**Kick-off: sword-shaped toy quadcopter**

Toy shops want an indoor flyer that children recognise as a sword, on the floor and in the air. We will build a toy quadcopter in the shape of a sword, sold as a set with a handset and a USB charging lead. Plan for 100,000 sets a year.

We mould plastic and bead-foam parts in-house. The foam presses run one grade, 150 g/L. The assembly bench works by hand and has few trained solderers.

**What it must do**

- Read as a sword: blade, crossguard, grip and pommel in believable proportions.
- Fit a box space of 280 x 210 x 45 mm, ready to fly.
- Weigh no more than 52 g in flight.
- Run at 3.7 V, which is what the charging lead serves, and hover on 12 W.
- Fly for 0.09 h (5.4 minutes) on a charge.
- Lift at least 1.4 times its own weight at full throttle and 3.7 V, so that a beginner can catch a fall.
- Take off from and land on a bare floor.
- Survive a 1 m fall onto a hard floor, again and again.
- Keep fingers and curtains off the turning propellers from the side.
- Glow along the blade in a dark room, and show the pilot which way it points.
- Answer the 2.4 GHz handset at 15 m indoors.

**Handling**

- A child changes the battery without tools and cannot put it in the wrong way round. It is charged outside the craft, and the lead's plug will be made to suit your connector.
- Propellers get broken. The set includes a full set of spares, and a parent swaps one without opening the craft.
- Our repair desk must be able to replace a worn motor without soldering.

Use is indoors, in dry rooms. There is no payload and no camera.

The designer's answer:

## What the weight and the floor ask for

Weight rules everything, because lift, power and flight time all follow from it. Three load cases matter: a hover, full throttle, and a fall from 1 m. The fall carries 0.059 kg x 9.81 x 1 m = 0.58 J at the weight I end up with. Flight loads turn out to be small, so the crash decides the frame's material.

## Four rotors inside a sword

The rotors form a plus, 60 mm from the middle: one in the pommel, one in each end of the crossguard, one in the root of the blade. The usual X at the same radius would put each rotor 42 mm to the side. The blade is only 31.4 mm wide from its middle to its edge, so those rotors would stand outside the sword on stalks.

Each propeller is 41 mm across in a 46 mm duct, which leaves 2.5 mm at the tips. Geared 55 mm propellers would need less power. With 60 mm ducts and the same 8.4 mm rims, though, the blade would be 77 mm wide instead of 63, and each rotor would gain a gear pair. I keep the small propeller and drive it directly.

Opposite rotors turn the same way, and the two pairs turn against each other. Speed differences alone then give pitch, roll and yaw.

## A body that weighs less than a shell

A hollow ABS sword with 0.8 mm skins over about 125 cm² weighs 2 x 125 x 0.08 x 1.05 = 21 g, before its edges and duct walls. Bead foam at 150 g/L, cored out from below to walls of about 5 mm, comes to an estimated 18.5 g. It is also soft in a crash and forms the ducts in the same piece. The mould parts at the blade's edge, and the lower half carries the hollow.

## The frame that takes the crashes

Foam cannot hold a motor in line, so a plus-shaped frame in two shells lies inside. The lower shell is tray, arms and motor cups in one. The upper is lid, arm covers and motor caps. Four screws and eight snap loops join them.

Each arm is a closed channel 4.2 mm wide. Arm and cup together shade about a tenth of the propeller's disc. On a full cell one rotor lifts 27.7 g, or 0.27 N. At 38.5 mm from the slim part of a guard arm, that stresses the lower channel alone to about 1.6 MPa.

The material is PA6. ABS is the common choice for toy frames, but here the walls are 0.8 mm and each snap loop strains about 2.3% as it passes its lug. The cups end in three legs, which are the landing feet.

All plastic pieces are injection moulded, which 100,000 a year justifies, with drafted walls and openings that form in the opening direction. The lower frame is fed at all four cups, so no slim arm has to pass the whole shot.

## Lift against motor

The motor is a brushed coreless type, 7 x 16.7 mm, giving 0.5 mN m per ampere at 0.6 ohm. I estimate that the propeller lifts 17.5 g at 31,000 rpm on 0.7 mN m, still to be tested.

- **Hover:** 59 g / 4 = 14.8 g a rotor needs 0.59 mN m and 1.2 A. The motor is rated for 0.7 mN m.
- **Full throttle at 3.7 V:** 23.4 g a rotor takes 0.94 mN m and 1.9 A. That is above the rating, so it is for bursts.
- **Limit:** the board holds each motor to 3 A and stops all four if one stays there for 0.3 s.

The bearings are the motor's own two bushes. The hub presses onto the 1 mm shaft, and 1.5 mm stays free under it for the 1.2 mm foot of a prying fork. The fork is bent from steel strip, and its stem stands up out of the duct. The propellers are PP.

## Where the battery balances the blade

The blade reaches 96 mm beyond its rotor and pulls the craft nose-down. A battery in the middle would leave the centre of mass 5.9 mm toward the point. The blade's rotor would then hover at 17.7 g, just past its rated torque. With the battery under the grip, 21 mm toward the pommel, the offset is 1.5 mm and that rotor lifts 15.6 g.

The battery lies across the craft and slides out to the left. A rail on one side lets it in only one way. A hook on a springy arm holds it, and a pinch frees it. Its case is ABS, which cements well.

The battery has only 0.3 mm of play between the bay's floor and the frame, so a blow on that floor would soon squeeze the cell. Two runners under the bay's long walls therefore stand 0.7 mm below it and meet a flat floor first. The front one passes the blow through two webs to the tray, close to its side walls, and the rear one through the bay's wall to the pommel's arm.

The cell is 300 mAh. At full throttle the craft draws about 7.5 A, so the connector has two blades of 7 A for each pole. A cell with a third more capacity would fly for about 5.5 minutes. On the same footprint it would be 2.3 mm thicker, and the bay's floor is only 1.9 mm above the ground.

## Board, lamps and leads

One board of 26 x 42 x 0.8 mm carries radio, motion sensor, barometer and motor stages. A foam pad covers the barometer. The small slide switch only turns on a main transistor, since it could not carry 7.5 A itself. The 31 mm aerial leads off a corner of the board into the hollow of the blade.

Each arm's two motor leads and two lamp leads end in one plug. The bench therefore solders no motor or lamp leads to the board.

Eighteen blue lamps run round the blade's edge. Green lamps on the blade and pommel arms and blue ones on the guard show the axes.

## Building it and opening it again

1. Drop the battery plug into the belly cover and screw the cover under the lower frame.
2. Solder the battery plug's two leads to the board as it goes in, then fit one harness of motor, lamp and plug for each arm.
3. Close the upper frame and drive the four screws from below.
4. Glue the sword, with its light string, onto the upper frame, and plug the string in from below.
5. Press on the propellers and slide in the battery.

To change a motor, pull the propellers and battery, unplug the string, drive out the four screws and free the snaps. The rear two screws are reached through the bay's floor windows. Sword and upper frame lift off together.

## Check against the brief

- **Sword proportions:** met, with a blade 63 mm wide (79 mm where it flares before the point) on a body 245 mm long.
- **Box space:** met, at 246 x 182 x 40 mm with the light string.
- **52 g in flight:** missed, at an estimated 59 g. The sword would have to be 7 g lighter, which needs foam of about 90 g/L. Your presses run only 150 g/L, so can they take on this second grade? Its larger beads would have to fill the 5 mm walls, and it would have to prove itself in the falls too.
- **3.7 V and 12 W in a hover:** 3.7 V is met; 12 W is to be tested. The motors run on pulses that average about 2.3 V, so they take 4 x 1.2 A x 2.3 V = 11 W. Losses and lamps bring that to 12 W, with no margin.
- **5.4 minutes:** missed. Four fifths of the cell is 0.89 Wh, and 0.89 / 12 W gives 4.4 minutes. At 52 g it would be about 5.4, so the lighter sword could just cure this too, but with no margin; a timed flight must show it.
- **Lift of 1.4 times the weight:** not shown yet. The sum gives 4 x 23.4 / 59 = 1.6, but only about 1.5 while the craft is held level, since the pommel's rotor then runs slower. That is only about 0.1 over the limit, on an estimated propeller. Its lift must be measured before release, and its blades reshaped if they fall short.
- **Bare floor:** met; the craft stands on its four motor cups.
- **1 m falls:** to be tested. A hard landing can reach the runners under the battery, 1.2 mm above the ground, which lead the blow past the cell into the frame. Something lying on the floor can still strike between them, and there only the bay's floor and the battery's case guard the cell. Before release drop tests must show that the cell stays whole.
- **Propellers guarded at the side:** met; the duct walls reach above and below the blades all round. The ducts are open above and below.
- **Glow and heading:** the lamps are there; how well they read in a dark room is to be tested.
- **15 m of radio:** to be tested.
- **Battery by hand, one way in, charged outside the craft:** the last two are met, by the rail and by a battery that comes out whole. Whether a child can pinch the latch and pull the battery's socket off the five blades is to be tested; if not, the 5 mm tab and fin must grow.
- **Propeller swap and spares:** met, with two spares of each hand and the prying fork in the set.
- **Motor swap without soldering:** met, if the repair desk stocks the motor as a harness with its lamp and plug.
- **100,000 a year:** the plastic pieces and the sword are moulded; output is to be tested on the line. Your few solderers still have five leads a craft to do, two at the battery plug and three in the battery, so their pace needs timing first.

Motor life is open too, because every burst of full throttle runs above the rated torque. The board doesn't limit how long a burst lasts yet; endurance runs must settle that time before release.

The model below still has the sword in 150 g/L foam.

design.py (build123d, millimetres) builds the pieces and their assembly, and ends with product, the parts list, where each made piece names the folder of its shop programs. Its other words: bodies: what moves as one, the first standing still; joins: how the copies of a body hold; joints: a tree, each at 0 in the pose drawn; after: joints that move first; holds_by: the pair that keeps a setting, or hand, or load; flexible: thin and springy; stops: copies that meet at the end of a range; cables: drawn only; order: each copy with the way it comes from, and how far; show: about six seconds of the product at work; comes_out: pulls right out; beside: lies by the product; limbs: a latch, tab or flap that bends as part of its piece; yearly: how many are made in a year; spec: the ratings, loads, sizes and flows of such a product; drives: what moves each axis; balances: it walks, flies, swims or balances. Part 1 of 2:

FILE: design.py
"""Sword-shaped toy quadcopter: a foam sword on a plus-shaped frame with four direct-drive rotors."""

import functools
import math

from build123d import *


# Rotors. x runs along the crossguard, y from the point to the pommel; the frame's pieces are built at their height over the floor.
ARM = 60  # from the middle to each rotor axis
ARM_NAMES = ("pommel", "right", "blade", "left")
ARM_ANGLES = (90, 0, 270, 180)
PROP_ANGLES = (98, 12, -31, 51)
SPARE_PROPS = [(-80, -49.5, 9), (-78, -69, 17), (-77, -83.5, 17), (-73, -103, 19)]  # (x, y, angle) on the floor
SPARE_ROLL = 60

# Foam sword, built about its parting plane. Outlines are (x, y, corner radius).
MID = 25  # parting plane over the floor
FOAM_DRAFT = 2
DUCT_D = 46
DUCT_LIP = 1.6
GUARD_OUTLINE = [(17.5, 9.5, 5), (17.5, -5, 12), (34, -24, 20), (77, -36, 13), (91.5, -12, 34), (90, 28.5, 29), (49, 28.5, 26), (27, 9.5, 8)]
GUARD_HEIGHTS = [(15, 15.5), (35, 13), (60, 6.8), (78, 4.6), (95, 3.9)]  # (x, height)
GUARD_ROUND = 2.5
POMMEL_D = 58.5
POMMEL_HEIGHTS = [(28, 11), (58, 8.7), (92, 4)]  # (y, height)
POMMEL_ROUND = 2.2
FILL_MARK_D = 5.5  # the flat that the mould's fill gun leaves on the pommel's end
BLADE_HALF = 31.4
BLADE_OUTLINE = [(BLADE_HALF, -16, 3), (BLADE_HALF, -107, 16), (40.6, -119.5, 4), (0, -158, 5)]
BLADE_SECTIONS = [(-10, 7, 0.1), (-165, 4, 0.02)]  # (y, height of the ridge, fall across)
BLADE_ROUND = 1.8
FULLER_OUTLINE = [(4.6, -93.5, 1), (20.7, -87.5, 1), (20.7, -104.5, 8), (26.8, -117.5, 2.5), (4.6, -141.5, 0.6)]
FULLER_FLOOR = 2.7
GRIP_BANDS = [(8.5, 39, 20.2, 9.4), (11.5, 26, 20.6, 10.3), (20.5, 28, 21.6, 11.4), (32.5, 37, 21.6, 11.2)]  # (from y, to y, half width, height): neck, waist, rib, collar
GRIP_ROUND = 7
RIB_NOTCH = [(11.5, 19, 0.5), (11.5, 24.5, 0.8)]
DECK_OUTLINE = [(18, 17, 0), (29, 5, 0), (33.5, -20.5, 0), (21, -29, 0)]
BELLY_OUTLINE = [(18, 12, 0), (29, -5, 0), (29, -18, 0)]  # the deck's counterpart underneath
DECK_HEIGHT = 10
DECK_CROWN = 230  # radius of its arch
PANEL_OUTLINE = [(13.7, 7, 1), (13.7, -4, 14), (17, -12, 10), (22.5, -17.5, 1.5), (18, -21.5, 2)]
PLATE_OUTLINE = [(12.5, 5, 1), (12.5, -4, 14), (16.5, -13, 0.8), (12.5, -13, 1), (9.5, -15.5, 1.5)]
DENT_OUTLINE = [(9, -16.5, 1), (9, -21, 1)]
RELIEF = 1.3  # of panel, plate and dent
POCKET_PLAY = 0.2  # round the arms in the sword's underside
# The underside is cored out to walls of 5, two beads thick, in one hollow between the four ducts
MAIN_HOLLOW = [(8, 31.6, 10), (15, 36, 1), (15, 4.3, 3), (31.6, 4.3, 2), (31.6, -8, 20), (36.3, -15.7, 1), (26.2, -15.7, 4), (26.2, -47, 1), (19, -37.5, 20), (8, -31.6, 20)]
VAULT = [(15.5, 22.5, 0), (15.5, 4.8, 0), (32.5, 4.8, 0), (32.5, -8, 0), (38.5, -18, 0), (24, -18, 2), (18, -22, 2)]  # its higher part under deck and grip
GUARD_HOLLOW = [(23, 4, 2), (23, -4, 3), (30, -11.5, 1), (32, -10.5, 1), (31.2, -7, 5), (31.2, 4, 2)]  # reaches up into each horn
ROOT_ROOF, DECK_ROOF, GUARD_ROOF = -0.5, 3, 8.3
GLUE_PADS, GLUE_PAD_D = [(s * 11.5, -13) for s in (1, -1)], 7  # come down to the frame's lid, as the roof behind the vault does
POINT_UNDER, POINT_RAMP = FULLER_FLOOR - 5, (-75, -40)  # the blade's underside rises over this stretch to a flat under the point, for balance
GRIP_FLAT = [(31, 0, 0), (31, 12, 0), (23, 31, 0), (12, 35.5, 0), (9, 44, 0)]  # the underside is flat over the battery bay
GUARD_FLAT = -11.6  # and so is the guard's, where the battery passes

# Frame
WALL = 1
THIN = 0.8
DRAFT = 1
PLAY = 0.1
INSIDE_ROUND = 0.25
FLOOR_Z = 13  # underside of tray and arms
SEAM_Z = 17.5  # where the two shells meet
LID_Z = 21.9  # top of the upper shell
TRAY_HALF, TRAY_FRONT, TRAY_REAR, TRAY_CORNER = 14.5, -17.5, 27.5, 2.5
FLOOR_WINDOW = (-7, 7, 9, 22.5)  # to save weight
ARM_ROOTS = (TRAY_REAR, TRAY_HALF, -TRAY_FRONT, TRAY_HALF)
ARM_W, ARM_BEVEL = 4.2, 28  # the cover's edges slope
HOOD_W, HOOD_L = 7.2, 7  # each arm widens and rises to the tray
GUSSET_L, GUSSET_Z = 4.5, 20  # the arm's cover climbs to the cap
KNEE = 4  # a web under each arm braces the inner leg
CUP_D, CUP_TOP, FOOT_D = 9.2, 18.5, 7.6
CUP_BORE, CUP_RIM, CUP_GRIP = 6.8, 6.92, 2.8  # two bands grip the 7 mm can: one in the springy legs, one in the closed rim
WINDOW_W, WINDOW_TOP = 3, 11  # between the three legs
LEAD_WAY_W, LEAD_WAY_R, LEAD_WAY_Z = 1.6, 4.25, 0.9  # groove for the motor's leads
LUG_W, LUG_OUT, LUG_Z = 1.5, 0.45, 14.4
LOOP_W, LOOP_Z, LOOP_BAR = 4, 13.2, 1  # snap loops on the caps
CAP_HOLE, CAP_CEILING = 3.2, 20.6
LID_WINDOWS = [(-8.5, -1.5, -14, -2), (1.5, 8.5, -14, -2), (-11.5, -2.5, 1, 9), (2.5, 11.5, 1, 20), (-8.5, -1.5, 18.5, 24.5)]  # to save weight
LAMP_R, LAMP_Z, LAMP_STOP = 39.2, SEAM_Z - 1.4, 0.8  # each arm's lamp sits in a pocket astride the motor's leads, shut in by the cover
CLIP_RS, CLIP_GAP = (26, 50), 1.4  # pairs of ribs in the arms that pinch the leads
TONGUE_R, TONGUE_L, TONGUE_H = 45.5, 4, 0.6  # under each cover, centres it on its arm
BOSS_D, SPIGOT_D, SPIGOT_L = 5.2, 3.4, 1.8
CASE_SCREWS = [(s * (TRAY_HALF - BOSS_D / 2), y) for y in (TRAY_REAR - BOSS_D / 2, TRAY_FRONT + BOSS_D / 2) for s in (1, -1)]
CASE_SCREW_D, CASE_SCREW_L, CASE_PILOT, CASE_CLEAR = 1.7, 6, 1.3, 2
CASE_HEAD_D, CASE_HEAD_Z = 3.5, FLOOR_Z + 1.5  # the heads are sunk, clear of the battery

# Flight board
BOARD_Z, BOARD_T, BOARD_INSET = 17, 0.8, 1.5
BOARD_HALF, BOARD_FRONT, BOARD_REAR = TRAY_HALF - BOARD_INSET, TRAY_FRONT + BOARD_INSET, TRAY_REAR - BOARD_INSET
BOARD_NOTCH, BOARD_CORNER = 4, 1  # its corners are notched round the case's bosses
BOARD_SCREWS = [(-10.6, 19), (10.6, -9.4)]
BOARD_PEGS = [(10.6, 11), (-10.6, -9.6)]
BOARD_SCREW_D, BOARD_SCREW_L, BOARD_PILOT, BOARD_HOLE, BOARD_BOSS = 1.4, 4, 1.1, 1.6, 3.2
ARM_PITCH, ARM_SOCKET_W, ARM_SOCKET_H, ARM_SOCKET_BACK, ARM_SOCKET_MOUTH = 1.2, 6.6, 1.4, 2, 2.5  # Pico-EZmate 1.2 mm, plugged from above
ARM_SOCKETS = [root - BOARD_INSET - ARM_SOCKET_MOUTH - 0.6 for root in ARM_ROOTS]  # along each arm
ARM_PLUG_H, PLUG_TIGHT = 1.65, 0.04
STRING_SOCKET = (9.5, -5.3)  # under the board, open to the outside
STRING_PITCH, STRING_SOCKET_W, STRING_SOCKET_T, STRING_SOCKET_H, STRING_PLUG_H, STRING_HOLE = 1.25, 4.25, 3.2, 4.2, 5.7, 0.5  # PicoBlade 1.25 mm, upright
SWITCH_AT = (0, -5.6)
SWITCH_L, SWITCH_W, SWITCH_H, SWITCH_PITCH, SWITCH_HOLE = 8.5, 3.7, 3.5, 2.5, 0.9
LEVER_X, LEVER_Y, LEVER_OUT, SWITCH_TRAVEL = 2, 1.5, 4, 2
BAROMETER_AT = (-6.3, 13.7)
PAD_W, PAD_T, PAD_CORNER = 6, 3, 1  # drawn free; the barometer squeezes it by a fifth
AERIAL_AT, AERIAL_HOLE, AERIAL_L, AERIAL_RISE, AERIAL_ANGLE = (-6, -14.6), 0.7, 31, 2, 235
SUPPLY_AT, SUPPLY_PITCH, SUPPLY_HOLE = (11.2, 17.8), 3.4, 1.3  # the two leads from the battery plug

# Battery. It lies across the craft under the grip, where it balances the blade, and slides out to the left. Built about its own middle line.
PACK_Y = 21
CELL_W, CELL_L, CELL_T, CELL_BOARD, CELL_BACK = 20, 32, 7, 4, -19.3
CELL_ROOM = 0.9  # over the cell: 0.1 of tape, and 11% for it to swell
PACK_W, PACK_BACK, PACK_NOSE, PACK_CORNER, PACK_WALL, PACK_LIP = 22.8, -21.5, 22.7, 2, 1.05, 0.8
PACK_TOP, PACK_SEAM = FLOOR_Z - 2 * PLAY, 8.6
PACK_Z = PACK_TOP - 2 * PACK_WALL - CELL_T - CELL_ROOM
POLES, POLE_PITCH, BLADE_T, BLADE_H, BLADE_L, POLE_TAIL = 5, 2.5, 0.6, 3, 5, 2.3  # blade connector, 2.5 mm pitch: plus, plus, thermistor, minus, minus
SOCKET_W, SOCKET_L, SOCKET_H, SOCKET_FLARE = 14, 5, 5, 0.6  # the flared slots find blades that are 0.8 off
HEADER_W, HEADER_FLANGE, HEADER_L, HEADER_H = 12.4, 14.8, 2.5, 7
POLE_Z = PACK_TOP - PACK_WALL - PLAY - SOCKET_H / 2
POLE_LEAD_Y = 1.5 * POLE_PITCH  # each heavy lead is soldered between two tails
SOCKET_FACE, HEADER_FACE = PACK_NOSE - PACK_WALL - PLAY, PACK_NOSE + 2 * PLAY
LATCH_T, LATCH_GAP, LATCH_ROOT, LATCH_ANGLE = 1.6, 1.7, -2, 5  # a springy arm on the lid's front side
HOOK_X, HOOK_OUT, HOOK_L, HOOK_TOP = -16.5, 1, 2.6, 11.8  # square toward the mouth, ramped toward the bay
TAB_L, TAB_Z, FIN_Y = 5, 4.5, -6  # latch tab and fixed fin are pinched together, and the battery is pulled out by them
RAIL_OUT = LATCH_GAP + LATCH_T  # a rail in line with the latch lets it in one way only
PACK_TRAVEL = 36  # the last 7 mm of its nose are still between the bay's walls

# Battery bay
BAY_HALF, BAY_MOUTH, BAY_FLARE = PACK_W / 2 + 3 * PLAY, -20.5, 0.6
BAY_FLOOR, BAY_STEP = PACK_Z - PLAY, PACK_SEAM - 2 * PLAY
BAY_Z = BAY_FLOOR - THIN
RUNNER_H, RUNNER_SPAN, RUNNER_WEB_X = 0.7, (-18, 21), 12.5  # runners under the long walls meet the ground before the bay's floor does
BAY_END, BAY_END_HALF = HEADER_FACE + HEADER_L + POLE_TAIL + 0.5, (POLES - 1) / 2 * POLE_PITCH + 0.8  # the box round the battery plug's tails
KEEPER_HEAD, KEEPER_SPAN = 20, (PACK_Y - BAY_END_HALF - THIN, TRAY_REAR - TRAY_CORNER - 0.3)  # the lid of that box hangs on the tray by a neck
BAY_WINDOWS = [(x0, x1, *sorted((s * 1.2, s * 9))) for x0, x1 in ((-16.5, -0.5), (2, 19)) for s in (1, -1)]  # cool the cell, pass the driver, and are too narrow for a finger
BAY_SCREWS = [(s * x, PACK_Y + y) for x, y in ((9, -BAY_HALF - RAIL_OUT - 2.6), (4, BAY_HALF + 2.6)) for s in (1, -1)]
BAY_PINS, PIN_D = [(s * 5, BAY_SCREWS[0][1]) for s in (1, -1)], 1.3  # locate the belly cover

# Motor and propeller
MOTOR_D, MOTOR_L, SHAFT_D, SHAFT_OUT, MOTOR_NOSE = 7, 16.7, 1, 5, 2.5  # coreless, size 716 with the 1 mm shaft
MOTOR_Z = 20.5  # its front face
HUB_Z = CAP_CEILING + THIN + 1.5  # room for a prying fork over the cap
HUB_D, HUB_H, HUB_BORE, NECK_D, NECK_H = 3.8, 5.2, 0.97, 2.8, 1.2
BLADE_PLANE = 2.7  # over the hub's underside
PROP_SECTIONS = [(1, 2.3, 29, 1.4), (3, 3.2, 29, 1.2), (6, 4.9, 26, 1), (9.5, 6, 22, 0.9), (13, 6.3, 18, 0.9), (16, 5.9, 15, 0.9),
                 (18.3, 5, 14, 0.85), (19.8, 3.6, 13, 0.8), (20.5, 1.7, 12, 0.75)]  # (radius, chord, blade angle, thickness)
PROP_EDGE, PROP_CAMBER = 0.5, 0.08
FORK_W, FORK_T, FORK_FOOT, FORK_STEM, FORK_SLOT_W, FORK_SLOT_L = 6, 1.2, 9, 36, 1.3, 3  # pries a hub off its shaft
FORK_AT = (60, -100)  # on the floor, beside the blade

# Lamps and wires
STRING_Z, STRING_H, STRING_T, STRING_END = 24.5, 2.4, 0.3, -27
LAMP_PITCH, LAMP_FIRST, LAMPS_A_SIDE = 16.8, 7, 9  # along the edge, from the point
FEED_Y, FEED_W = -29.5, 3  # groove for the string's leads
LAMP_L, LAMP_W, LAMP_H, LENS_D = 3.2, 2.2, 1.3, 1.8
WIRE_D, MOTOR_WIRE_D, SUPPLY_WIRE_D = 0.6, 0.7, 1.3  # AWG 30, 28 and 22


def polar(radius, angle, across=0):
    """The point that lies so far along a direction and so far to its left."""
    c, s = math.cos(math.radians(angle)), math.sin(math.radians(angle))
    return round(radius * c - across * s, 4), round(radius * s + across * c, 4)


def both_sides(half):
    """An outline that is symmetric about x = 0, from its right half."""
    return half + [(-x, y, r) for x, y, r in reversed(half) if x]


def outline(corners):
    """A polygon with a radius at each corner."""
    points = [c[:2] for c in corners]
    if sum(a[0] * b[1] - a[1] * b[0] for a, b in zip(points, points[1:] + points[:1])) < 0:
        points.reverse()
    with BuildSketch() as sketch:
        Polygon(*points, align=None)
        for x, y, r in corners:
            if r:
                fillet(sketch.vertices().sort_by_distance((x, y, 0))[0], r)
    return sketch.sketch


def oblong(x0, x1, y0, y1, radius=0):
    return outline([(x0, y0, radius), (x1, y0, radius), (x1, y1, radius), (x0, y1, radius)])


def disc(diameter, x=0, y=0):
    with BuildSketch() as sketch:
        with Locations((x, y)):
            Circle(diameter / 2)
    return sketch.sketch


def prism(plan, z0, z1, slope=DRAFT):
    """The plan at height z0, drawn up or down to z1 and narrowing by that draft."""
    base = Plane((0, 0, z0), z_dir=(0, 0, z1 - z0))
    with BuildPart() as solid:
        extrude(Pos(0, 0, z0) * plan, amount=abs(z1 - z0), dir=base.z_dir)
        if slope:
            draft(solid.faces().filter_by(lambda f: abs(f.normal_at().Z) < 0.5), base, slope)
    return solid.part


def turned(profile):
    """A solid of revolution about z from (radius, height) points."""
    with BuildPart() as solid:
        with BuildSketch(Plane.XZ):
            Polygon(*profile, align=None)
        revolve(axis=Axis.Z)
    return solid.part


def wedge(profile, width, plane=Plane.XZ):
    """A side profile, drawn out to that width about its plane."""
    with BuildPart() as solid:
        with BuildSketch(plane):
            Polygon(*profile, align=None)
        extrude(amount=width / 2, both=True)
    return solid.part


def at_rotors(solid):
    """A copy at each rotor, its +x pointing away from the middle."""
    return [Location(polar(ARM, a), a) * solid for a in ARM_ANGLES]


# ---------------------------------------------------------------- Foam sword


def top_edges(part):
    """Where the side faces meet the top."""
    sides = [f for f in part.faces() if min(v.Z for v in f.vertices()) < 0.01]
    return [e for f in sides for e in f.edges() if min(v.Z for v in e.vertices()) > 1]


def ring_half(plan, plane, heights, radius):
    """Half of a foam ring: its plan, drafted, under a curved top with a rounded edge."""
    with BuildPart() as half:
        add(prism(plan, 0, max(h for _, h in heights) + 1, FOAM_DRAFT))
        with BuildSketch(plane):
            with BuildLine():
                Spline(*heights)
                Polyline(heights[-1], (heights[-1][0], 30), (heights[0][0], 30), heights[0])
            make_face()
        extrude(amount=100, both=True, mode=Mode.SUBTRACT)
        fillet(top_edges(half), radius)
    return half.part


def ducted(solid, x, y):
    """That half with a duct through it and a bevelled lip."""
    with BuildPart() as half:
        add(solid)
        add(prism(disc(DUCT_D + 0.7, x, y), 20, 0), mode=Mode.SUBTRACT)
        chamfer([e for e in half.edges() if all((e @ t).Z > 1 and math.dist(((e @ t).X, (e @ t).Y), (x, y)) < DUCT_D / 2 + 0.5 for t in (0, 0.5, 1))], DUCT_LIP)
    return half.part


def guard_half():
    return ducted(ring_half(outline(GUARD_OUTLINE), Plane.XZ, GUARD_HEIGHTS, GUARD_ROUND), ARM, 0)


def pommel_half():
    return ducted(ring_half(Location((0, ARM), -90) * disc(POMMEL_D), Plane.YZ, POMMEL_HEIGHTS, POMMEL_ROUND), 0, ARM)


def blade_half():
    with BuildPart() as over:  # the faces fall from a blunt ridge to both edges
        for y, high, fall in BLADE_SECTIONS:
            face = [(x, high - fall * (math.hypot(x, 2) - 2)) for x in (-45, -28, -14, -6, -2, 0, 2, 6, 14, 28, 45)]
            with BuildSketch(Plane.XZ.offset(-y)):
                with BuildLine():
                    Spline(*face, tangents=[(1, fall), (1, -fall)])
                    Polyline(face[-1], (45, 12), (-45, 12), face[0])
                make_face()
        loft(ruled=True)
    with BuildPart() as plain:
        add(prism(outline(both_sides(BLADE_OUTLINE)), 0, 8, FOAM_DRAFT))
        add(over.part, mode=Mode.SUBTRACT)
        fillet(top_edges(plain), BLADE_ROUND)
    with BuildPart() as half:
        add(ducted(plain.part, 0, -ARM))
        for side in (1, -1):  # fullers
            add(prism(outline([(side * x, y, r) for x, y, r in FULLER_OUTLINE]), FULLER_FLOOR, 7, -20), mode=Mode.SUBTRACT)
    return half.part


def grip_band(y0, y1, half_width, height):
    with BuildPart() as band:
        add(prism(oblong(-half_width, half_width, y0, y1), 0, height, FOAM_DRAFT))
        fillet(band.edges().filter_by(Axis.Y).group_by(Axis.Z)[-1], GRIP_ROUND)
        fillet([e for e in band.edges() if e.center().Z > 1 and abs(e.center().Y - (y0 + y1) / 2) > 1], 0.8)
    return band.part


def grip_half():
    with BuildPart() as grip:
        add([grip_band(*band) for band in GRIP_BANDS])
        add(prism(outline(both_sides(RIB_NOTCH)), GRIP_BANDS[1][3], 13, -20), mode=Mode.SUBTRACT)
        add(prism(disc(DUCT_D + 2 * DUCT_LIP + 2, 0, ARM), 13, 0, FOAM_DRAFT), mode=Mode.SUBTRACT)  # clear of the pommel's lip
    return grip.part


def crown(height):
    """What lies over the deck's arch at that height."""
    with BuildPart() as over:
        with BuildSketch(Plane.XZ):
            with BuildLine():
                low = height - DECK_CROWN + math.sqrt(DECK_CROWN**2 - 40**2)
                ThreePointArc((-40, low), (0, height), (40, low))
                Polyline((40, low), (40, 20), (-40, 20), (-40, low))
            make_face()
        extrude(amount=40, both=True)
    return over.part


def raised(corners, base, height, slope, radius):
    """A pad with sloping sides, the deck's arch and a rounded edge."""
    with BuildPart() as pad:
        add(prism(outline(both_sides(corners)), base, height + 0.2, slope))
        add(crown(height), mode=Mode.SUBTRACT)
        fillet(pad.faces().sort_by(Axis.Z)[-1].edges(), radius)
    return pad.part


def sunk(corners, depth):
    """A recess in the deck, with sloping sides."""
    with BuildPart() as recess:
        add(prism(outline(both_sides(corners)), DECK_HEIGHT - 3, DECK_HEIGHT + 1, -12))
        add(crown(DECK_HEIGHT - depth), mode=Mode.INTERSECT)
    return recess.part


@functools.cache
def sword_skin():
    guard = guard_half()
    with BuildPart() as half:
        add([guard, guard.mirror(Plane.YZ), pommel_half(), blade_half(), grip_half()])
    with BuildPart() as skin:
        add([half.part, raised(DECK_OUTLINE, 0, DECK_HEIGHT, 25, 1.2)])
        add(sunk(PANEL_OUTLINE, RELIEF), mode=Mode.SUBTRACT)
        add(raised(PLATE_OUTLINE, DECK_HEIGHT - 2.5, DECK_HEIGHT + RELIEF, 4, 0.5))
        add(sunk(DENT_OUTLINE, 1.6 * RELIEF), mode=Mode.SUBTRACT)
        add([half.part.mirror(Plane.XY), prism(outline(both_sides(BELLY_OUTLINE)), 0, SEAM_Z - MID, FOAM_DRAFT)])  # the underside repeats the top
    return skin.part


def sword_pocket():
    """The hollows in the underside, with seats for the frame and a groove for the string's leads."""
    grow, low, lid = POCKET_PLAY + 0.2, 8 - MID, LID_Z - MID
    with BuildPart() as pocket:
        add(prism(oblong(-50, 50, -50, 50), low, lid, 0))
        add(prism(oblong(-50, 50, -50, 0), low, ROOT_ROOF, 0))
        add(prism(outline(both_sides(VAULT)), lid, DECK_ROOF, FOAM_DRAFT))
        add(prism(outline(both_sides(MAIN_HOLLOW)), low, DECK_ROOF + 1), mode=Mode.INTERSECT)
        add([prism(disc(GLUE_PAD_D, x, y), DECK_ROOF, lid, 2 * FOAM_DRAFT) for x, y in GLUE_PADS], mode=Mode.SUBTRACT)
        for angle, root in zip(ARM_ANGLES, ARM_ROOTS):
            add(Rot(0, 0, angle) * prism(oblong(root, ARM - 15, -ARM_W / 2 - grow, ARM_W / 2 + grow), low, SEAM_Z + WALL - MID))
        add(prism(oblong(-HOOD_W / 2 - grow, HOOD_W / 2 + grow, TRAY_REAR, ARM - 15), low, lid))  # the pommel arm's hood
        for side in (1, -1):
            add(prism(outline([(side * x, y, r) for x, y, r in GUARD_HOLLOW]), 0, GUARD_ROOF, FOAM_DRAFT))
        start, end = POINT_RAMP
        add(wedge([(-170, -8), (end, -8), (end, -6.5), (start, POINT_UNDER), (-170, POINT_UNDER)], 90, Plane.YZ))
        add(prism(outline(both_sides(GRIP_FLAT)), low, SEAM_Z + POCKET_PLAY - MID, FOAM_DRAFT))
        add(prism(oblong(-ARM, ARM, 0, 30), low, GUARD_FLAT, FOAM_DRAFT))
        add(prism(oblong(20, BLADE_HALF + 1, FEED_Y - FEED_W / 2, FEED_Y + FEED_W / 2), low, STRING_Z - MID))
    return pocket.part


@functools.cache
def make_sword():
    with BuildPart() as sword:
        add(sword_skin())
        with BuildSketch(Plane.XZ.offset(-ARM - POMMEL_D / 2)):
            Circle(FILL_MARK_D / 2)
        extrude(amount=1)
        add(sword_pocket(), mode=Mode.SUBTRACT)
    return sword.part


# ---------------------------------------------------------------- Frame


def tray_plan(inset=0):
    return oblong(inset - TRAY_HALF, TRAY_HALF - inset, TRAY_FRONT + inset, TRAY_REAR - inset, TRAY_CORNER - inset)


def corner_boss(x, y, reach):
    """Plan of a case screw's boss, which fills its corner of the tray."""
    (x0, x1), (y0, y1) = (sorted((c - math.copysign(reach, c), c + math.copysign(BOSS_D, c))) for c in (x, y))
    return oblong(x0, x1, y0, y1, 1.7)


def arm_plan(root, inset=0, end=ARM - 3.6):
    """An arm along +x that flares toward the tray's wall."""
    wide, slim = HOOD_W / 2 - inset, ARM_W / 2 - inset
    side = [(root - 2, wide), (root + 0.5, wide), (root + HOOD_L, slim), (end, slim)]
    return outline([(x, -y, 0) for x, y in side] + [(x, y, 0) for x, y in reversed(side)])


def frame_plan(inset, end):
    with BuildSketch() as plan:
        add(tray_plan(inset))
        for angle, root in zip(ARM_ANGLES, ARM_ROOTS):
            add(Rot(0, 0, angle) * arm_plan(root, inset, end))
    return plan.sketch


def motor_cup():
    """A cup with three legs, a rib over the leads' groove, a web to the arm and a lug on each side."""
    r, seat = CUP_D / 2, MOTOR_Z - MOTOR_L
    with BuildPart() as cup:
        add(turned([(0, 0), (FOOT_D / 2 - 0.3, 0), (FOOT_D / 2, 0.4), (r - 0.13, seat), (r, SEAM_Z), (r - 0.04, CUP_TOP), (0, CUP_TOP)]))
        add(prism(oblong(-LEAD_WAY_R - WALL - 0.1, -2, -LEAD_WAY_W / 2 - WALL - 0.1, LEAD_WAY_W / 2 + WALL + 0.1, 0.8), FLOOR_Z + 0.5, 0))
        knee = -LEAD_WAY_R - WALL
        web = wedge([(knee - KNEE, FLOOR_Z + 0.5), (knee + 0.6, FLOOR_Z - KNEE), (knee + 0.6, FLOOR_Z + 0.5)], 2 * WALL)
        add(web & prism(oblong(knee - KNEE - 1, knee + 1, -WALL / 2, WALL / 2), FLOOR_Z + 1, FLOOR_Z - KNEE - 1))
        lug = [(r + LUG_OUT, LUG_Z), (r + LUG_OUT, SEAM_Z), (r - 0.2, CUP_TOP - 0.2)]
        add(wedge(lug + [(-y, z) for y, z in reversed(lug)], LUG_W, Plane.YZ))
        for angle in (0, 120, 240):
            add(Rot(0, 0, angle) * wedge([(-WINDOW_W / 2 - 0.2, 0), (WINDOW_W / 2 + 0.2, 0), (WINDOW_W / 2 - 0.1, WINDOW_TOP - 0.7), (WINDOW_W / 2 - 0.7, WINDOW_TOP),
                                          (0.7 - WINDOW_W / 2, WINDOW_TOP), (0.1 - WINDOW_W / 2, WINDOW_TOP - 0.7)], r + 1, Plane.YZ.offset(r / 2 + 0.5)), mode=Mode.SUBTRACT)
    return cup.part


def cup_room():
    """The motor's seat, with a lead-in, and the groove up which its leads run."""
    r, rim, seat, band = CUP_BORE / 2, CUP_RIM / 2, MOTOR_Z - MOTOR_L, FLOOR_Z - 0.4
    with BuildPart() as room:
        add(turned([(0, 0), (r - 0.7, 0), (r - 0.5, seat), (r, seat), (r, seat + CUP_GRIP), (rim, band), (rim + 0.01 * CUP_GRIP, band + CUP_GRIP), (rim + 0.1, CUP_TOP - 0.4), (rim + 0.4, CUP_TOP), (0, CUP_TOP)]))
        add(prism(oblong(-LEAD_WAY_R - 0.15, 0, -LEAD_WAY_W / 2 - 0.15, LEAD_WAY_W / 2 + 0.15), CUP_TOP, LEAD_WAY_Z, 0.6))
        add(prism(oblong(-CUP_D / 2 - 1, 0, -LEAD_WAY_W / 2 - 0.2, LEAD_WAY_W / 2 + 0.2), CUP_TOP, FLOOR_Z + WALL, 0.6))
    return room.part


def arm_ribs(root):
    """What stands in an arm's channel: the lamp's pocket with its flared mouth, and the clips for the leads."""
    floor, reach = FLOOR_Z + WALL, LAMP_L / 2 + PLAY + LAMP_STOP
    spans = [(LAMP_R - reach, LAMP_R + reach, LEAD_WAY_W - PLAY), *[(r - THIN / 2, r + THIN / 2, CLIP_GAP) for r in CLIP_RS if r > root + HOOD_L + 2]]
    with BuildPart() as ribs:
        for r0, r1, gap in spans:
            add([prism(oblong(r0, r1, *sorted((s * gap / 2, s * ARM_W / 2))), floor, SEAM_Z - 0.3, 0.6) for s in (1, -1)])
        add(prism(oblong(LAMP_R - LAMP_L / 2 - 0.05, LAMP_R + LAMP_L / 2 + 0.05, -ARM_W, ARM_W), LAMP_Z, SEAM_Z, -10), mode=Mode.SUBTRACT)
    return ribs.part


def pilot(x, y, top=BOARD_Z):
    """For a 1.4 mm screw, through a boss of the lower shell."""
    a = BOARD_PILOT / 2
    return Pos(x, y) * turned([(0, FLOOR_Z), (a - 0.02, FLOOR_Z), (a + 0.02, top - 0.3), (a + 0.2, top), (0, top)])


@functools.cache
def lower_room():
    """The inside of the lower shell, round its bosses and ribs."""
    floor = FLOOR_Z + WALL
    with BuildPart() as room:
        add(prism(frame_plan(THIN, ARM - CUP_D / 2 - 0.3), SEAM_Z, floor))
        fillet(room.edges().group_by(Axis.Z)[0], INSIDE_ROUND)
        add([prism(corner_boss(x, y, BOSS_D / 2), floor, SEAM_Z) for x, y in CASE_SCREWS], mode=Mode.SUBTRACT)
        add([prism(disc(BOARD_BOSS, x, y), floor, BOARD_Z) for x, y in BOARD_SCREWS + BOARD_PEGS + BAY_SCREWS[:2]], mode=Mode.SUBTRACT)
        for angle, root in zip(ARM_ANGLES, ARM_ROOTS):
            add(Rot(0, 0, angle) * arm_ribs(root), mode=Mode.SUBTRACT)
        add(at_rotors(cup_room()))
        for x, y in CASE_SCREWS:  # clearance hole, and the seat of the upper shell's spigot
            a, b, low = CASE_CLEAR / 2, SPIGOT_D / 2 + PLAY, SEAM_Z - SPIGOT_L - PLAY
            add(Pos(x, y) * turned([(0, CASE_HEAD_Z), (a, CASE_HEAD_Z), (a + 0.02, low), (b, low), (b, SEAM_Z), (0, SEAM_Z)]))
        add([pilot(x, y) for x, y in BOARD_SCREWS + BAY_SCREWS[:2]] + [pilot(x, y, SEAM_Z) for x, y in BAY_SCREWS[2:]])
        span = SUPPLY_PITCH / 2 + SUPPLY_WIRE_D
        add(prism(oblong(TRAY_HALF - 2, TRAY_HALF + 0.5, SUPPLY_AT[1] - span, SUPPLY_AT[1] + span), SEAM_Z, floor + 0.4))  # for the battery's leads
    return room.part


def bay_lugs():
    """Take the belly cover's rear screws, on both sides of the pommel's arm."""
    (x, y), r = BAY_SCREWS[2], BOARD_BOSS / 2
    return prism(oblong(-x - r, x + r, y - r, y + r, r - 0.1), SEAM_Z, FLOOR_Z)


def plug_keeper():
    """A tongue of the tray's floor that shuts the battery plug in its box, slotted for its two leads."""
    end = BAY_END + THIN
    with BuildPart() as keeper:
        with BuildSketch(Plane.XY.offset(FLOOR_Z)):
            add([oblong(TRAY_HALF - 3, KEEPER_HEAD + 2, *KEEPER_SPAN), oblong(KEEPER_HEAD, end, KEEPER_SPAN[0], PACK_Y + BAY_END_HALF + THIN, 1.2)])
            with Locations((end, PACK_Y)):
                with GridLocations(0, 2 * POLE_LEAD_Y, 1, 2):
                    SlotOverall(10, SUPPLY_WIRE_D + 0.4, mode=Mode.SUBTRACT)
        extrude(amount=THIN)
        add(prism(oblong(TRAY_HALF - 0.5, TRAY_HALF + 0.15, *KEEPER_SPAN), FLOOR_Z, SEAM_Z))  # over it, the wall's draft runs the other way
    return keeper.part


@functools.cache
def make_lower_frame():
    with BuildPart() as frame:
        add(prism(frame_plan(0, ARM - 3.6), SEAM_Z, FLOOR_Z))
        add([*at_rotors(motor_cup()), bay_lugs(), plug_keeper()])
        add(lower_room(), mode=Mode.SUBTRACT)
        add(board_pegs())
        add([prism(disc(CASE_HEAD_D, x, y), FLOOR_Z, CASE_HEAD_Z) for x, y in CASE_SCREWS], mode=Mode.SUBTRACT)
        add([prism(disc(BOARD_PILOT + 0.4, x, y), FLOOR_Z, FLOOR_Z + 0.3, 45) for x, y in BAY_SCREWS], mode=Mode.SUBTRACT)  # lead-ins
        with BuildSketch(Plane.XY.offset(FLOOR_Z)):  # openings for the switch, the string's plug and the belly cover's pins
            add(oblong(*FLOOR_WINDOW, 2))
            with Locations(SWITCH_AT):
                Rectangle(SWITCH_L + 0.4, SWITCH_W + 0.4)
            with Locations(STRING_SOCKET):
                Rectangle(STRING_SOCKET_W + 0.5, STRING_SOCKET_T + 0.5)
            with Locations(*BAY_PINS):
                Circle(PIN_D / 2 + PLAY)
        extrude(amount=WALL, mode=Mode.SUBTRACT)
    return frame.part


def board_pegs():
    r, top = BOARD_HOLE / 2 - PLAY, BOARD_Z + BOARD_T + 0.5
    return [Pos(x, y) * turned([(0, BOARD_Z), (r, BOARD_Z), (r, top - 0.3), (r - 0.3, top), (0, top)]) for x, y in BOARD_PEGS]


def arm_cover(root):
    """The strip that closes an arm: a hood at the tray, a gusset at the cap, and a tongue that enters the channel."""
    top, cap, half = SEAM_Z + WALL, ARM - CUP_D / 2, ARM_W / 2
    with BuildPart() as hood:
        add(prism(arm_plan(root), SEAM_Z, LID_Z))
        add(wedge([(root - 3, SEAM_Z), (root + HOOD_L + 2.3, SEAM_Z), (root, LID_Z), (root - 3, LID_Z)], 10), mode=Mode.INTERSECT)
    with BuildPart() as gusset:
        add(prism(oblong(cap - 2 * GUSSET_L, ARM - 1, 0.3 - half, half - 0.3), SEAM_Z, GUSSET_Z, 6))
        add(wedge([(cap - GUSSET_L, SEAM_Z), (ARM, SEAM_Z), (ARM, GUSSET_Z), (cap, GUSSET_Z), (cap - GUSSET_L, top)], 10), mode=Mode.INTERSECT)
    with BuildPart() as cover:
        add([prism(oblong(root + HOOD_L - 1, ARM - 2, -half, half), SEAM_Z, top, ARM_BEVEL), hood.part, gusset.part])
        add(prism(oblong(TONGUE_R - TONGUE_L / 2, TONGUE_R + TONGUE_L / 2, THIN + PLAY - half, half - THIN - PLAY), SEAM_Z, SEAM_Z - TONGUE_H, 25))
    return cover.part


def hood_room(root):
    with BuildPart() as room:
        add(prism(arm_plan(root, THIN), SEAM_Z, LID_Z))
        add(wedge([(root - 3, SEAM_Z), (root + HOOD_L + 0.3, SEAM_Z), (root - 0.3, LID_Z - THIN), (root - 3, LID_Z - THIN)], 10), mode=Mode.INTERSECT)
    return room.part


def loop_back():
    """The inner face of a snap loop, from its root down to its lead-in, as (y, z)."""
    r = CUP_D / 2
    return [(r + 0.04, CUP_TOP), (r + 0.09, LOOP_Z + 0.3), (r + 0.3, LOOP_Z)]


def snap_loop():
    """The loop on a cap's +y side, whose bar catches under the cup's lug."""
    r, top = CUP_D / 2, CAP_CEILING + THIN
    side = [*loop_back(), (r + 1.15, LOOP_Z), (r + 1.02, CUP_TOP + 0.9), (r - 0.7, top - 1), (r - 0.7, CUP_TOP)]
    with BuildPart() as loop:
        add(wedge(side, LOOP_W, Plane.YZ))
        add(wedge([(-LOOP_W / 2, LOOP_Z), (LOOP_W / 2, LOOP_Z), (LOOP_W / 2 - 0.1, top), (0.1 - LOOP_W / 2, top)], 20), mode=Mode.INTERSECT)
        add(prism(oblong(-LUG_W / 2 - 0.2, LUG_W / 2 + 0.2, r - 0.9, r + 2), top, LOOP_Z + LOOP_BAR, 0.6), mode=Mode.SUBTRACT)
    return loop.part


def motor_cap():
    r, top = CUP_D / 2, CAP_CEILING + THIN
    with BuildPart() as cap:
        add(turned([(0, CUP_TOP), (r, CUP_TOP), (r - 0.08, top), (0, top)]))
        fillet(cap.edges().sort_by(Axis.Z)[-1], 1)
        add([snap_loop(), Rot(0, 0, 180) * snap_loop()])
    return cap.part


def cap_room():
    """Room for the cup's rim and the motor's nose end."""
    r, c, top = MOTOR_D / 2 + PLAY, CUP_D / 2 + 0.02, CAP_CEILING + THIN
    return turned([(0, LOOP_Z), (c, LOOP_Z), (c, CUP_TOP), (r + 0.3, CUP_TOP), (r, CUP_TOP + 0.3), (r, CAP_CEILING), (CAP_HOLE / 2, CAP_CEILING), (CAP_HOLE / 2, top), (0, top)])


@functools.cache
def upper_room():
    """The inside of the upper shell, round its screw bosses."""
    ceiling = LID_Z - THIN
    with BuildPart() as room:
        add(prism(tray_plan(THIN), SEAM_Z, ceiling))
        fillet(room.edges().group_by(Axis.Z)[-1], INSIDE_ROUND)
        add([prism(corner_boss(x, y, SPIGOT_D / 2 + PLAY), ceiling, SEAM_Z) for x, y in CASE_SCREWS], mode=Mode.SUBTRACT)
        for angle, root in zip(ARM_ANGLES, ARM_ROOTS):
            add(Rot(0, 0, angle) * hood_room(root))
        add(at_rotors(cap_room()))
        add(prism(oblong(AERIAL_AT[0] - 3, AERIAL_AT[0] - 0.5, TRAY_FRONT - 0.5, TRAY_FRONT + 2), SEAM_Z, ceiling - 0.4))  # the aerial's way out
        r, top = LENS_D / 2 + PLAY, SEAM_Z + WALL
        add([Pos(*polar(LAMP_R, a)) * turned([(0, SEAM_Z), (r + 0.4, SEAM_Z), (r, SEAM_Z + 0.4), (r, top), (0, top)]) for a in ARM_ANGLES])  # for the lenses
        for x, y in CASE_SCREWS:
            a, low, deep = CASE_PILOT / 2, SEAM_Z - SPIGOT_L, CASE_HEAD_Z + CASE_SCREW_L + 0.6
            add(Pos(x, y) * turned([(0, low), (a + 0.2, low), (a + 0.025, low + 0.3), (a - 0.025, deep), (0, deep)]))
    return room.part


@functools.cache
def make_upper_frame():
    with BuildPart() as frame:
        add(prism(tray_plan(), SEAM_Z, LID_Z))
        for angle, root in zip(ARM_ANGLES, ARM_ROOTS):
            add(Rot(0, 0, angle) * arm_cover(root))
        add(at_rotors(motor_cap()))
        r, low = SPIGOT_D / 2, SEAM_Z - SPIGOT_L
        add([Pos(x, y) * turned([(0, low), (r - 0.3, low), (r, low + 0.4), (r, SEAM_Z), (0, SEAM_Z)]) for x, y in CASE_SCREWS])
        add(upper_room(), mode=Mode.SUBTRACT)
        add([prism(oblong(*window, 2), LID_Z, LID_Z - THIN) for window in LID_WINDOWS], mode=Mode.SUBTRACT)
    return frame.part


def bay_plan(front, wall, end):
    """The bay up to that end, with a funnel for a mouth; front is how far it reaches to the latch's side."""
    rear, front, throat = BAY_HALF + wall, -front - wall, BAY_MOUTH + 3 * BAY_FLARE
    mouth = [(throat, rear), (BAY_MOUTH, rear + BAY_FLARE), (BAY_MOUTH - 1, rear + BAY_FLARE), (BAY_MOUTH - 1, front - BAY_FLARE), (BAY_MOUTH, front - BAY_FLARE), (throat, front)]
    return outline([(x, y, 0) for x, y in mouth] + [(end + wall, front, 0.5 + wall), (end + wall, rear, 0.5 + wall)])


def bay_room():
    """The battery's way, stepped for its rail, and the seat of the battery plug behind the wall that stops it."""
    stop, seat, back, flange = PACK_NOSE + 0.08, POLE_Z - HEADER_H / 2, HEADER_FACE + HEADER_L + PLAY, HEADER_FLANGE / 2 + 2 * PLAY
    with BuildPart() as room:
        add(prism(bay_plan(BAY_HALF, 0, stop), FLOOR_Z, BAY_FLOOR))
        add(prism(bay_plan(BAY_HALF + RAIL_OUT, 0, stop), FLOOR_Z, BAY_STEP))
        add(wedge([(BAY_MOUTH - 1, BAY_FLOOR - 0.4), (BAY_MOUTH, BAY_FLOOR - 0.4), (BAY_MOUTH + 1.2, BAY_FLOOR), (BAY_MOUTH - 1, BAY_FLOOR)], 2 * PACK_W) & prism(bay_plan(BAY_HALF, 0, stop), FLOOR_Z, BAY_Z))  # lead-in
        add(prism(oblong(stop + THIN - 0.1, back, -flange, flange), FLOOR_Z, seat, 0.6))  # its shoulders take the battery's push
        add(prism(oblong(stop - 1, back - 0.5, -HEADER_W / 2 - 2 * PLAY, HEADER_W / 2 + 2 * PLAY), FLOOR_Z, seat))
        add(prism(oblong(back - 0.5, BAY_END, -BAY_END_HALF, BAY_END_HALF, 0.4), FLOOR_Z, seat))
    return room.part


@functools.cache
def make_belly_cover():
    (front_x, front_y), (rear_x, rear_y) = ((x, y - PACK_Y) for x, y in BAY_SCREWS[::2])
    side = -BAY_HALF - RAIL_OUT
    with BuildPart() as cover:
        add(prism(bay_plan(BAY_HALF, THIN, PACK_NOSE + 0.08), FLOOR_Z, BAY_Z))
        add(prism(bay_plan(BAY_HALF + RAIL_OUT, THIN, PACK_NOSE + 0.08), FLOOR_Z, BAY_STEP - THIN))
        for end, half in ((HEADER_FACE + HEADER_L + PLAY, HEADER_FLANGE / 2 + 2 * PLAY), (BAY_END, BAY_END_HALF)):  # the battery plug's box
            add(prism(oblong(PACK_NOSE - 2, end + THIN, -half - THIN, half + THIN, 1.2), FLOOR_Z, POLE_Z - HEADER_H / 2 - THIN))
        add(prism(oblong(BAY_MOUTH, front_x + 2.5, front_y - 1.8, side + 1, 1.5), FLOOR_Z, FLOOR_Z - THIN))  # flanges
        add(prism(oblong(-rear_x - 2.5, rear_x + 2.5, BAY_HALF - 2, rear_y + 1.8, 1.5), FLOOR_Z, FLOOR_Z - THIN))
        for s in (1, -1):  # runners, and webs that lead the front one's load to the tray
            add(prism(oblong(*RUNNER_SPAN, *sorted((s * (BAY_HALF - 0.3), s * (BAY_HALF + THIN - 0.3)))), BAY_FLOOR, BAY_Z - RUNNER_H))
            add(prism(oblong(s * RUNNER_WEB_X - WALL / 2, s * RUNNER_WEB_X + WALL / 2, side - THIN + 0.2, -BAY_HALF), BAY_STEP - THIN / 2, BAY_Z - RUNNER_H, 0.6))
        split(bisect_by=Plane.YZ.offset(BAY_MOUTH))
        add([bay_room(), *[prism(oblong(*window, 2), BAY_Z, BAY_FLOOR) for window in BAY_WINDOWS]], mode=Mode.SUBTRACT)
        add(prism(oblong(HOOK_X - 0.25, HOOK_X + HOOK_L + 0.4, side - 2, side + 0.3), BAY_STEP - THIN, FLOOR_Z - THIN), mode=Mode.SUBTRACT)  # the hook's window
        with Locations(*[(x, y - PACK_Y, FLOOR_Z) for x, y in BAY_SCREWS]):
            Hole(BOARD_HOLE / 2, THIN)
        r, top = PIN_D / 2, FLOOR_Z + WALL
        add([Pos(x, y - PACK_Y) * turned([(0, FLOOR_Z), (r, FLOOR_Z), (r, top - 0.3), (r - 0.25, top), (0, top)]) for x, y in BAY_PINS])
    return cover.part


# ---------------------------------------------------------------- Propellers and motors


def blade_line(chord, angle, rise=0.0, hand=1):
    """Leading edge, middle and trailing edge of a blade's camber line, lifted by rise."""
    y, z = polar(chord / 2, angle)
    return [(-hand * y, BLADE_PLANE + z + rise), (0, BLADE_PLANE + PROP_CAMBER * chord + rise), (hand * y, BLADE_PLANE - z + rise)]


def propeller(hand):
    """hand 1 lifts when it turns clockwise, seen from above."""
    with BuildPart() as blade:
        for radius, chord, angle, thick in PROP_SECTIONS:
            back, face = ([blade_line(chord, angle, s * t / 2, hand)[k] for k, t in enumerate((PROP_EDGE, thick, PROP_EDGE))] for s in (1, -1))
            with BuildSketch(Plane.YZ.offset(radius)):
                with BuildLine():
                    Spline(*back)
                    Line(back[2], face[2])
                    Spline(*reversed(face))
                    Line(face[0], back[0])
                make_face()
        loft()
    with BuildPart() as prop:
        add(turned([(0, 0), (NECK_D / 2, 0), (NECK_D / 2, NECK_H), (HUB_D / 2, NECK_H + 0.4), (HUB_D / 2, HUB_H), (0, HUB_H)]))
        fillet(prop.edges().sort_by(Axis.Z)[-1], 1.4)
        with PolarLocations(0, 2):
            add(blade.part)
        deep, r = MOTOR_Z + SHAFT_OUT - HUB_Z, HUB_BORE / 2
        add(turned([(0, 0), (r + 0.3, 0), (r, 0.3), (r, deep), (0, deep)]), mode=Mode.SUBTRACT)  # presses on a 1 mm shaft and stops on its end
    return prop.part


def make_red_propeller():
    return propeller(1)


def make_black_propeller():
    return propeller(-1)


def make_propeller_fork():
    """A bent strip, lying on its edge; its slotted foot slides under a hub, astride the shaft."""
    t = FORK_T
    with BuildPart() as fork:
        extrude(outline([(0, 0, t + 1), (FORK_FOOT, 0, 0), (FORK_FOOT, t, 0), (t, t, 1), (t, FORK_STEM, 0), (0, FORK_STEM, 0)]), amount=FORK_W)
        with Locations((FORK_FOOT, t / 2, FORK_W / 2)):
            Box(2 * FORK_SLOT_L, 2 * t, FORK_SLOT_W, mode=Mode.SUBTRACT)
    return fork.part


def make_motor():
    with BuildPart() as can:
        Cylinder(MOTOR_D / 2, MOTOR_L, align=(Align.CENTER, Align.CENTER, Align.MAX))
        fillet(can.edges().group_by(Axis.Z)[-1], 0.4)
        with Locations((0, 0, 0.2)):
            Cylinder(MOTOR_NOSE / 2, 0.6)  # front bush
        with Locations((0, 0, -MOTOR_L)):
            Cylinder(MOTOR_D / 2 - 0.5, 0.8, mode=Mode.SUBTRACT)  # the brush cap lies inside the rim
        with Locations((0, 0, 0.5)):
            Hole(SHAFT_D / 2 + 0.03, MOTOR_L - 1.5)
    return can.part


def make_motor_shaft():
    with BuildPart() as shaft:
        with Locations((0, 0, SHAFT_OUT)):
            Cylinder(SHAFT_D / 2, SHAFT_OUT + MOTOR_L - 3, align=(Align.CENTER, Align.CENTER, Align.MAX))
        chamfer(shaft.edges().group_by(Axis.Z)[-1], 0.1)
    return shaft.part


# ---------------------------------------------------------------- Board and what is soldered to it


def ways(count, pitch):
    """Places of a row of pins about its middle, from pin 1 on."""
    return [(k - (count - 1) / 2) * pitch for k in range(count)]


def board_plan():
    inner, front, rear = BOARD_HALF - BOARD_NOTCH, BOARD_FRONT + BOARD_NOTCH, BOARD_REAR - BOARD_NOTCH
    half = [(inner, BOARD_REAR), (inner, rear), (BOARD_HALF, rear), (BOARD_HALF, front), (inner, front), (inner, BOARD_FRONT)]
    return outline(both_sides([(x, y, BOARD_CORNER) for x, y in half]))


def make_flight_board():
    with BuildPart() as board:
        with BuildSketch():
            add(board_plan())
            with Locations(*BOARD_SCREWS, *BOARD_PEGS):
                Circle(BOARD_HOLE / 2, mode=Mode.SUBTRACT)
            with Locations(STRING_SOCKET):
                with GridLocations(STRING_PITCH, 0, 2, 1):
                    Circle(STRING_HOLE / 2, mode=Mode.SUBTRACT)
            with Locations(SWITCH_AT):
                with GridLocations(SWITCH_PITCH, 0, 3, 1):
                    Circle(SWITCH_HOLE / 2, mode=Mode.SUBTRACT)
            with Locations(SUPPLY_AT):
                with GridLocations(0, SUPPLY_PITCH, 1, 2):
                    Circle(SUPPLY_HOLE / 2, mode=Mode.SUBTRACT)
            with Locations(AERIAL_AT):
                Circle(AERIAL_HOLE / 2, mode=Mode.SUBTRACT)
        extrude(amount=BOARD_T)
    return board.part


def arm_plug_plan(grow):
    """Its two rear corners are cut away, which keys it."""
    half, back, mouth = ARM_SOCKET_W / 2 - 0.5 + grow, 0.5 - ARM_SOCKET_BACK - grow, ARM_SOCKET_MOUTH - 0.5 + grow
    side = [(back, half - 0.6), (back + 0.6, half), (mouth, half)]
    return outline([(x, -y, 0) for x, y in side] + [(x, y, 0) for x, y in reversed(side)])


def make_arm_socket():
    """Surface-mount tray, open above; the leads leave toward +x."""
    with BuildPart() as body:
        add(prism(oblong(-ARM_SOCKET_BACK, ARM_SOCKET_MOUTH, -ARM_SOCKET_W / 2, ARM_SOCKET_W / 2), 0, ARM_SOCKET_H, 0))
        add(prism(arm_plug_plan(0), 0.3, ARM_SOCKET_H, 0), mode=Mode.SUBTRACT)
        add(prism(oblong(0, ARM_SOCKET_MOUTH, -2 * ARM_PITCH, 2 * ARM_PITCH), 0.6, ARM_SOCKET_H, 0), mode=Mode.SUBTRACT)
    return body.part

def make_arm_plug():
    with BuildPart() as body:
        add(prism(arm_plug_plan(PLUG_TIGHT / 2), 0.3, ARM_PLUG_H, 0))
        chamfer(body.faces().sort_by(Axis.Z)[0].edges(), 0.3)
    return body.part


def make_string_socket():
    """Upright socket with a keyway in one side."""
    x, y = STRING_SOCKET_W / 2, STRING_SOCKET_T / 2
    with BuildPart() as body:
        add(prism(oblong(-x, x, -y, y), 0, STRING_SOCKET_H, 0))
        add([prism(oblong(0.5 - x, x - 0.5, 0.5 - y, y - 0.5), 1.5, STRING_SOCKET_H, 0), prism(oblong(-0.5, 0.5, 0, y), 1.5, STRING_SOCKET_H, 0)], mode=Mode.SUBTRACT)
        with Locations(*[(pin, 0, -0.9) for pin in ways(2, STRING_PITCH)]):
            Box(0.32, 0.32, 1.8)
    return body.part


def make_string_plug():
    x, y = (size / 2 - 0.5 + PLUG_TIGHT / 2 for size in (STRING_SOCKET_W, STRING_SOCKET_T))
    with BuildPart() as body:
        add(prism(oblong(-x, x, -y, y), 1.5, STRING_PLUG_H, 0))
        chamfer(body.faces().sort_by(Axis.Z)[0].edges(), 0.3)
        add(prism(oblong(-0.45, 0.45, 0, y + 0.4), 2, STRING_PLUG_H, 0))  # key
        add(prism(oblong(-x - 0.5, x + 0.5, -y, y), STRING_PLUG_H - 0.6, STRING_PLUG_H, 0))  # finger flange
    return body.part


def make_switch():
    with BuildPart() as body:
        with Locations((0, 0, SWITCH_H / 2)):
            Box(SWITCH_L - 0.4, SWITCH_W - 0.4, SWITCH_H)
            with Locations((0, 0, 0.4)):
                Box(SWITCH_L, SWITCH_W, SWITCH_H - 0.8)  # steel frame
        with Locations((0, 0, SWITCH_H)):
            Box(LEVER_X + SWITCH_TRAVEL + 0.2, LEVER_Y + 0.2, 2, mode=Mode.SUBTRACT)
        with Locations((0, 0, -1.2)):
            with GridLocations(SWITCH_PITCH, 0, 3, 1):
                Box(0.6, 0.4, 4)
    return body.part


def make_switch_lever():
    with BuildPart() as lever:
        with Locations((-SWITCH_TRAVEL / 2, 0, SWITCH_H - 0.95)):
            Box(LEVER_X, LEVER_Y, LEVER_OUT + 0.95, align=(Align.CENTER, Align.CENTER, Align.MIN))
    return lever.part


def make_aerial():
    """A quarter wave of insulated wire, led straight off the board's corner into the hollow of the blade."""
    with BuildPart() as wire:
        with BuildLine():
            FilletPolyline((0, 0, -BOARD_T), (0, 0, AERIAL_RISE), (*polar(AERIAL_L - AERIAL_RISE, AERIAL_ANGLE), AERIAL_RISE), radius=3 * WIRE_D)
        with BuildSketch(Plane.XY.offset(-BOARD_T)):
            Circle(WIRE_D / 2)
        sweep()
    return wire.part


def make_barometer_pad():
    with BuildPart() as pad:
        extrude(oblong(-PAD_W / 2, PAD_W / 2, -PAD_W / 2, PAD_W / 2, PAD_CORNER), amount=PAD_T)
    return pad.part


# ---------------------------------------------------------------- Battery


def pack_plan(inset=0):
    return oblong(PACK_BACK + inset, PACK_NOSE - inset, inset - PACK_W / 2, PACK_W / 2 - inset, PACK_CORNER - inset)


def blade_window(z):
    """Half of the opening in the battery's nose, from the seam to that height."""
    return prism(oblong(SOCKET_FACE - 1, PACK_NOSE + 0.5, -HEADER_W / 2, HEADER_W / 2), PACK_SEAM, z)


def pack_fittings():
    """The socket's cradle, which leaves it 0.1 of play each way, and the wall between its tails and the cell."""
    floor, back, half, wall = PACK_Z + PACK_WALL, SOCKET_FACE - SOCKET_L - 0.05, SOCKET_W / 2 + 0.05, CELL_BACK + CELL_L + 0.3
    rib = PACK_WALL + 0.2
    with BuildPart() as fittings:
        for s in (1, -1):
            corner = [(back - rib, half - 1.2), (back, half - 1.2), (back, half), (SOCKET_FACE + 0.5, half), (SOCKET_FACE + 0.5, half + rib), (back - rib, half + rib)]
            add(prism(outline([(x, s * y, 0) for x, y in corner]), floor, POLE_Z + 1, 0.6))
            add(prism(oblong(back + 0.5, SOCKET_FACE + 0.5, *sorted((s * 3, s * (3 + rib)))), floor, POLE_Z - SOCKET_H / 2, 0.6))
        add(prism(oblong(wall, wall + rib, -half - rib, half + rib), floor, POLE_Z + 1.5, 0.6))
        add([prism(oblong(wall - 0.5, wall + rib + 0.1, s * POLE_LEAD_Y - 0.8, s * POLE_LEAD_Y + 0.8), PACK_TOP, POLE_Z - 0.8) for s in (1, -1)], mode=Mode.SUBTRACT)  # for the cell's leads
    return fittings.part


def pack_base_room():
    with BuildPart() as room:
        add(prism(pack_plan(PACK_WALL), PACK_SEAM, PACK_Z + PACK_WALL))
        fillet(room.edges().group_by(Axis.Z)[0], INSIDE_ROUND)
        add(blade_window(POLE_Z - SOCKET_H / 2 + 0.4))
        add(pack_fittings(), mode=Mode.SUBTRACT)
    return room.part


@functools.cache
def make_battery_base():
    with BuildPart() as base:
        add(prism(pack_plan(), PACK_SEAM, PACK_Z))
        fillet(base.edges().group_by(Axis.Z)[0], 0.6)
        add(pack_base_room(), mode=Mode.SUBTRACT)
        add(pack_fittings() - prism(oblong(SOCKET_FACE + 0.05, PACK_NOSE, -PACK_W, PACK_W), PACK_SEAM, PACK_TOP, 0))
    return base.part


def pack_lips():
    """The two ends of the lid, where its wall thickens to lips that locate it in the base."""
    with BuildSketch() as plan:
        add(pack_plan(-1))
        add([oblong(PACK_BACK + 2 * PACK_WALL, PACK_NOSE - 3 * PACK_WALL, -20, 20), oblong(0, PACK_NOSE + 2, -SOCKET_W / 2 - 1.2, SOCKET_W / 2 + 1.2)], mode=Mode.SUBTRACT)
    return [prism(face, PACK_TOP, PACK_SEAM - PACK_LIP, 0.6) for face in plan.faces()]


def pack_lid_room():
    with BuildPart() as room:
        add(prism(pack_plan(PACK_WALL), PACK_SEAM, PACK_TOP - PACK_WALL))
        fillet(room.edges().group_by(Axis.Z)[-1], INSIDE_ROUND)
        add(pack_lips(), mode=Mode.SUBTRACT)
        add(blade_window(POLE_Z + SOCKET_H / 2 - 0.4))
    return room.part


def pack_latch():
    """The arm with its square hook, the tab and fin that the fingers pinch, and the rail that keys the battery."""
    side, tip = -PACK_W / 2, PACK_BACK - TAB_L
    outer, inner, root = side - RAIL_OUT, side - LATCH_GAP, LATCH_ROOT + LATCH_T
    arm = [(tip, outer - 0.5, 0.3), (tip + 1.5, outer, 0), (root, outer, 1), (root, side + 0.5, 0), (LATCH_ROOT, side + 0.5, 0), (LATCH_ROOT, inner, 0.6), (tip, inner, 0.3)]
    hook = [(HOOK_X, outer + 0.5, 0), (HOOK_X, outer - HOOK_OUT, 0), (HOOK_X + 0.5, outer - HOOK_OUT, 0), (HOOK_X + HOOK_L, outer, 0), (HOOK_X + HOOK_L, outer + 0.5, 0)]
    fin = [(tip, FIN_Y, 0.3), (PACK_BACK + 0.5, FIN_Y, 0), (PACK_BACK + 0.5, FIN_Y + LATCH_T, 0), (tip + 1.5, FIN_Y + LATCH_T, 0), (tip, FIN_Y + LATCH_T + 0.5, 0.3)]
    rail = [(LATCH_ROOT + 0.5, side + 0.5, 0), (LATCH_ROOT + 0.5, outer, 0), (PACK_NOSE - 0.3, outer, 0.8), (PACK_NOSE - 0.3, side + 0.5, 0)]
    with BuildPart() as latch:
        for corners, top in ((arm, PACK_TOP - 0.2), (fin, PACK_TOP - 0.2), (hook, HOOK_TOP), (rail, PACK_SEAM + PACK_WALL)):
            add(prism(outline(corners), PACK_SEAM, top))
        for corners in (arm, fin):  # both reach down beside the base
            add(prism(outline(corners) & oblong(tip - 1, PACK_BACK - 0.5, -PACK_W, 0), PACK_SEAM, TAB_Z))
    return latch.part


@functools.cache
def make_battery_lid():
    with BuildPart() as lid:
        add(prism(pack_plan(), PACK_SEAM, PACK_TOP))
        fillet(lid.edges().group_by(Axis.Z)[-1], 0.6)
        add([pack_latch(), *[lip & prism(pack_plan(PACK_WALL + 0.05), PACK_SEAM, PACK_SEAM - PACK_LIP) for lip in pack_lips()]])
        add(pack_lid_room(), mode=Mode.SUBTRACT)
    return lid.part


def make_cell():
    with BuildPart() as cell:
        with Locations(((CELL_L - CELL_BOARD) / 2, 0, CELL_T / 2)):
            Box(CELL_L - CELL_BOARD, CELL_W, CELL_T)
        fillet(cell.edges().filter_by(Axis.X), 2)
        with Locations((CELL_L - CELL_BOARD / 2, 0, CELL_T / 2 + 0.5)):
            Box(CELL_BOARD, CELL_W - 1.5, CELL_T - 1.5)  # protection board under tape
    return cell.part
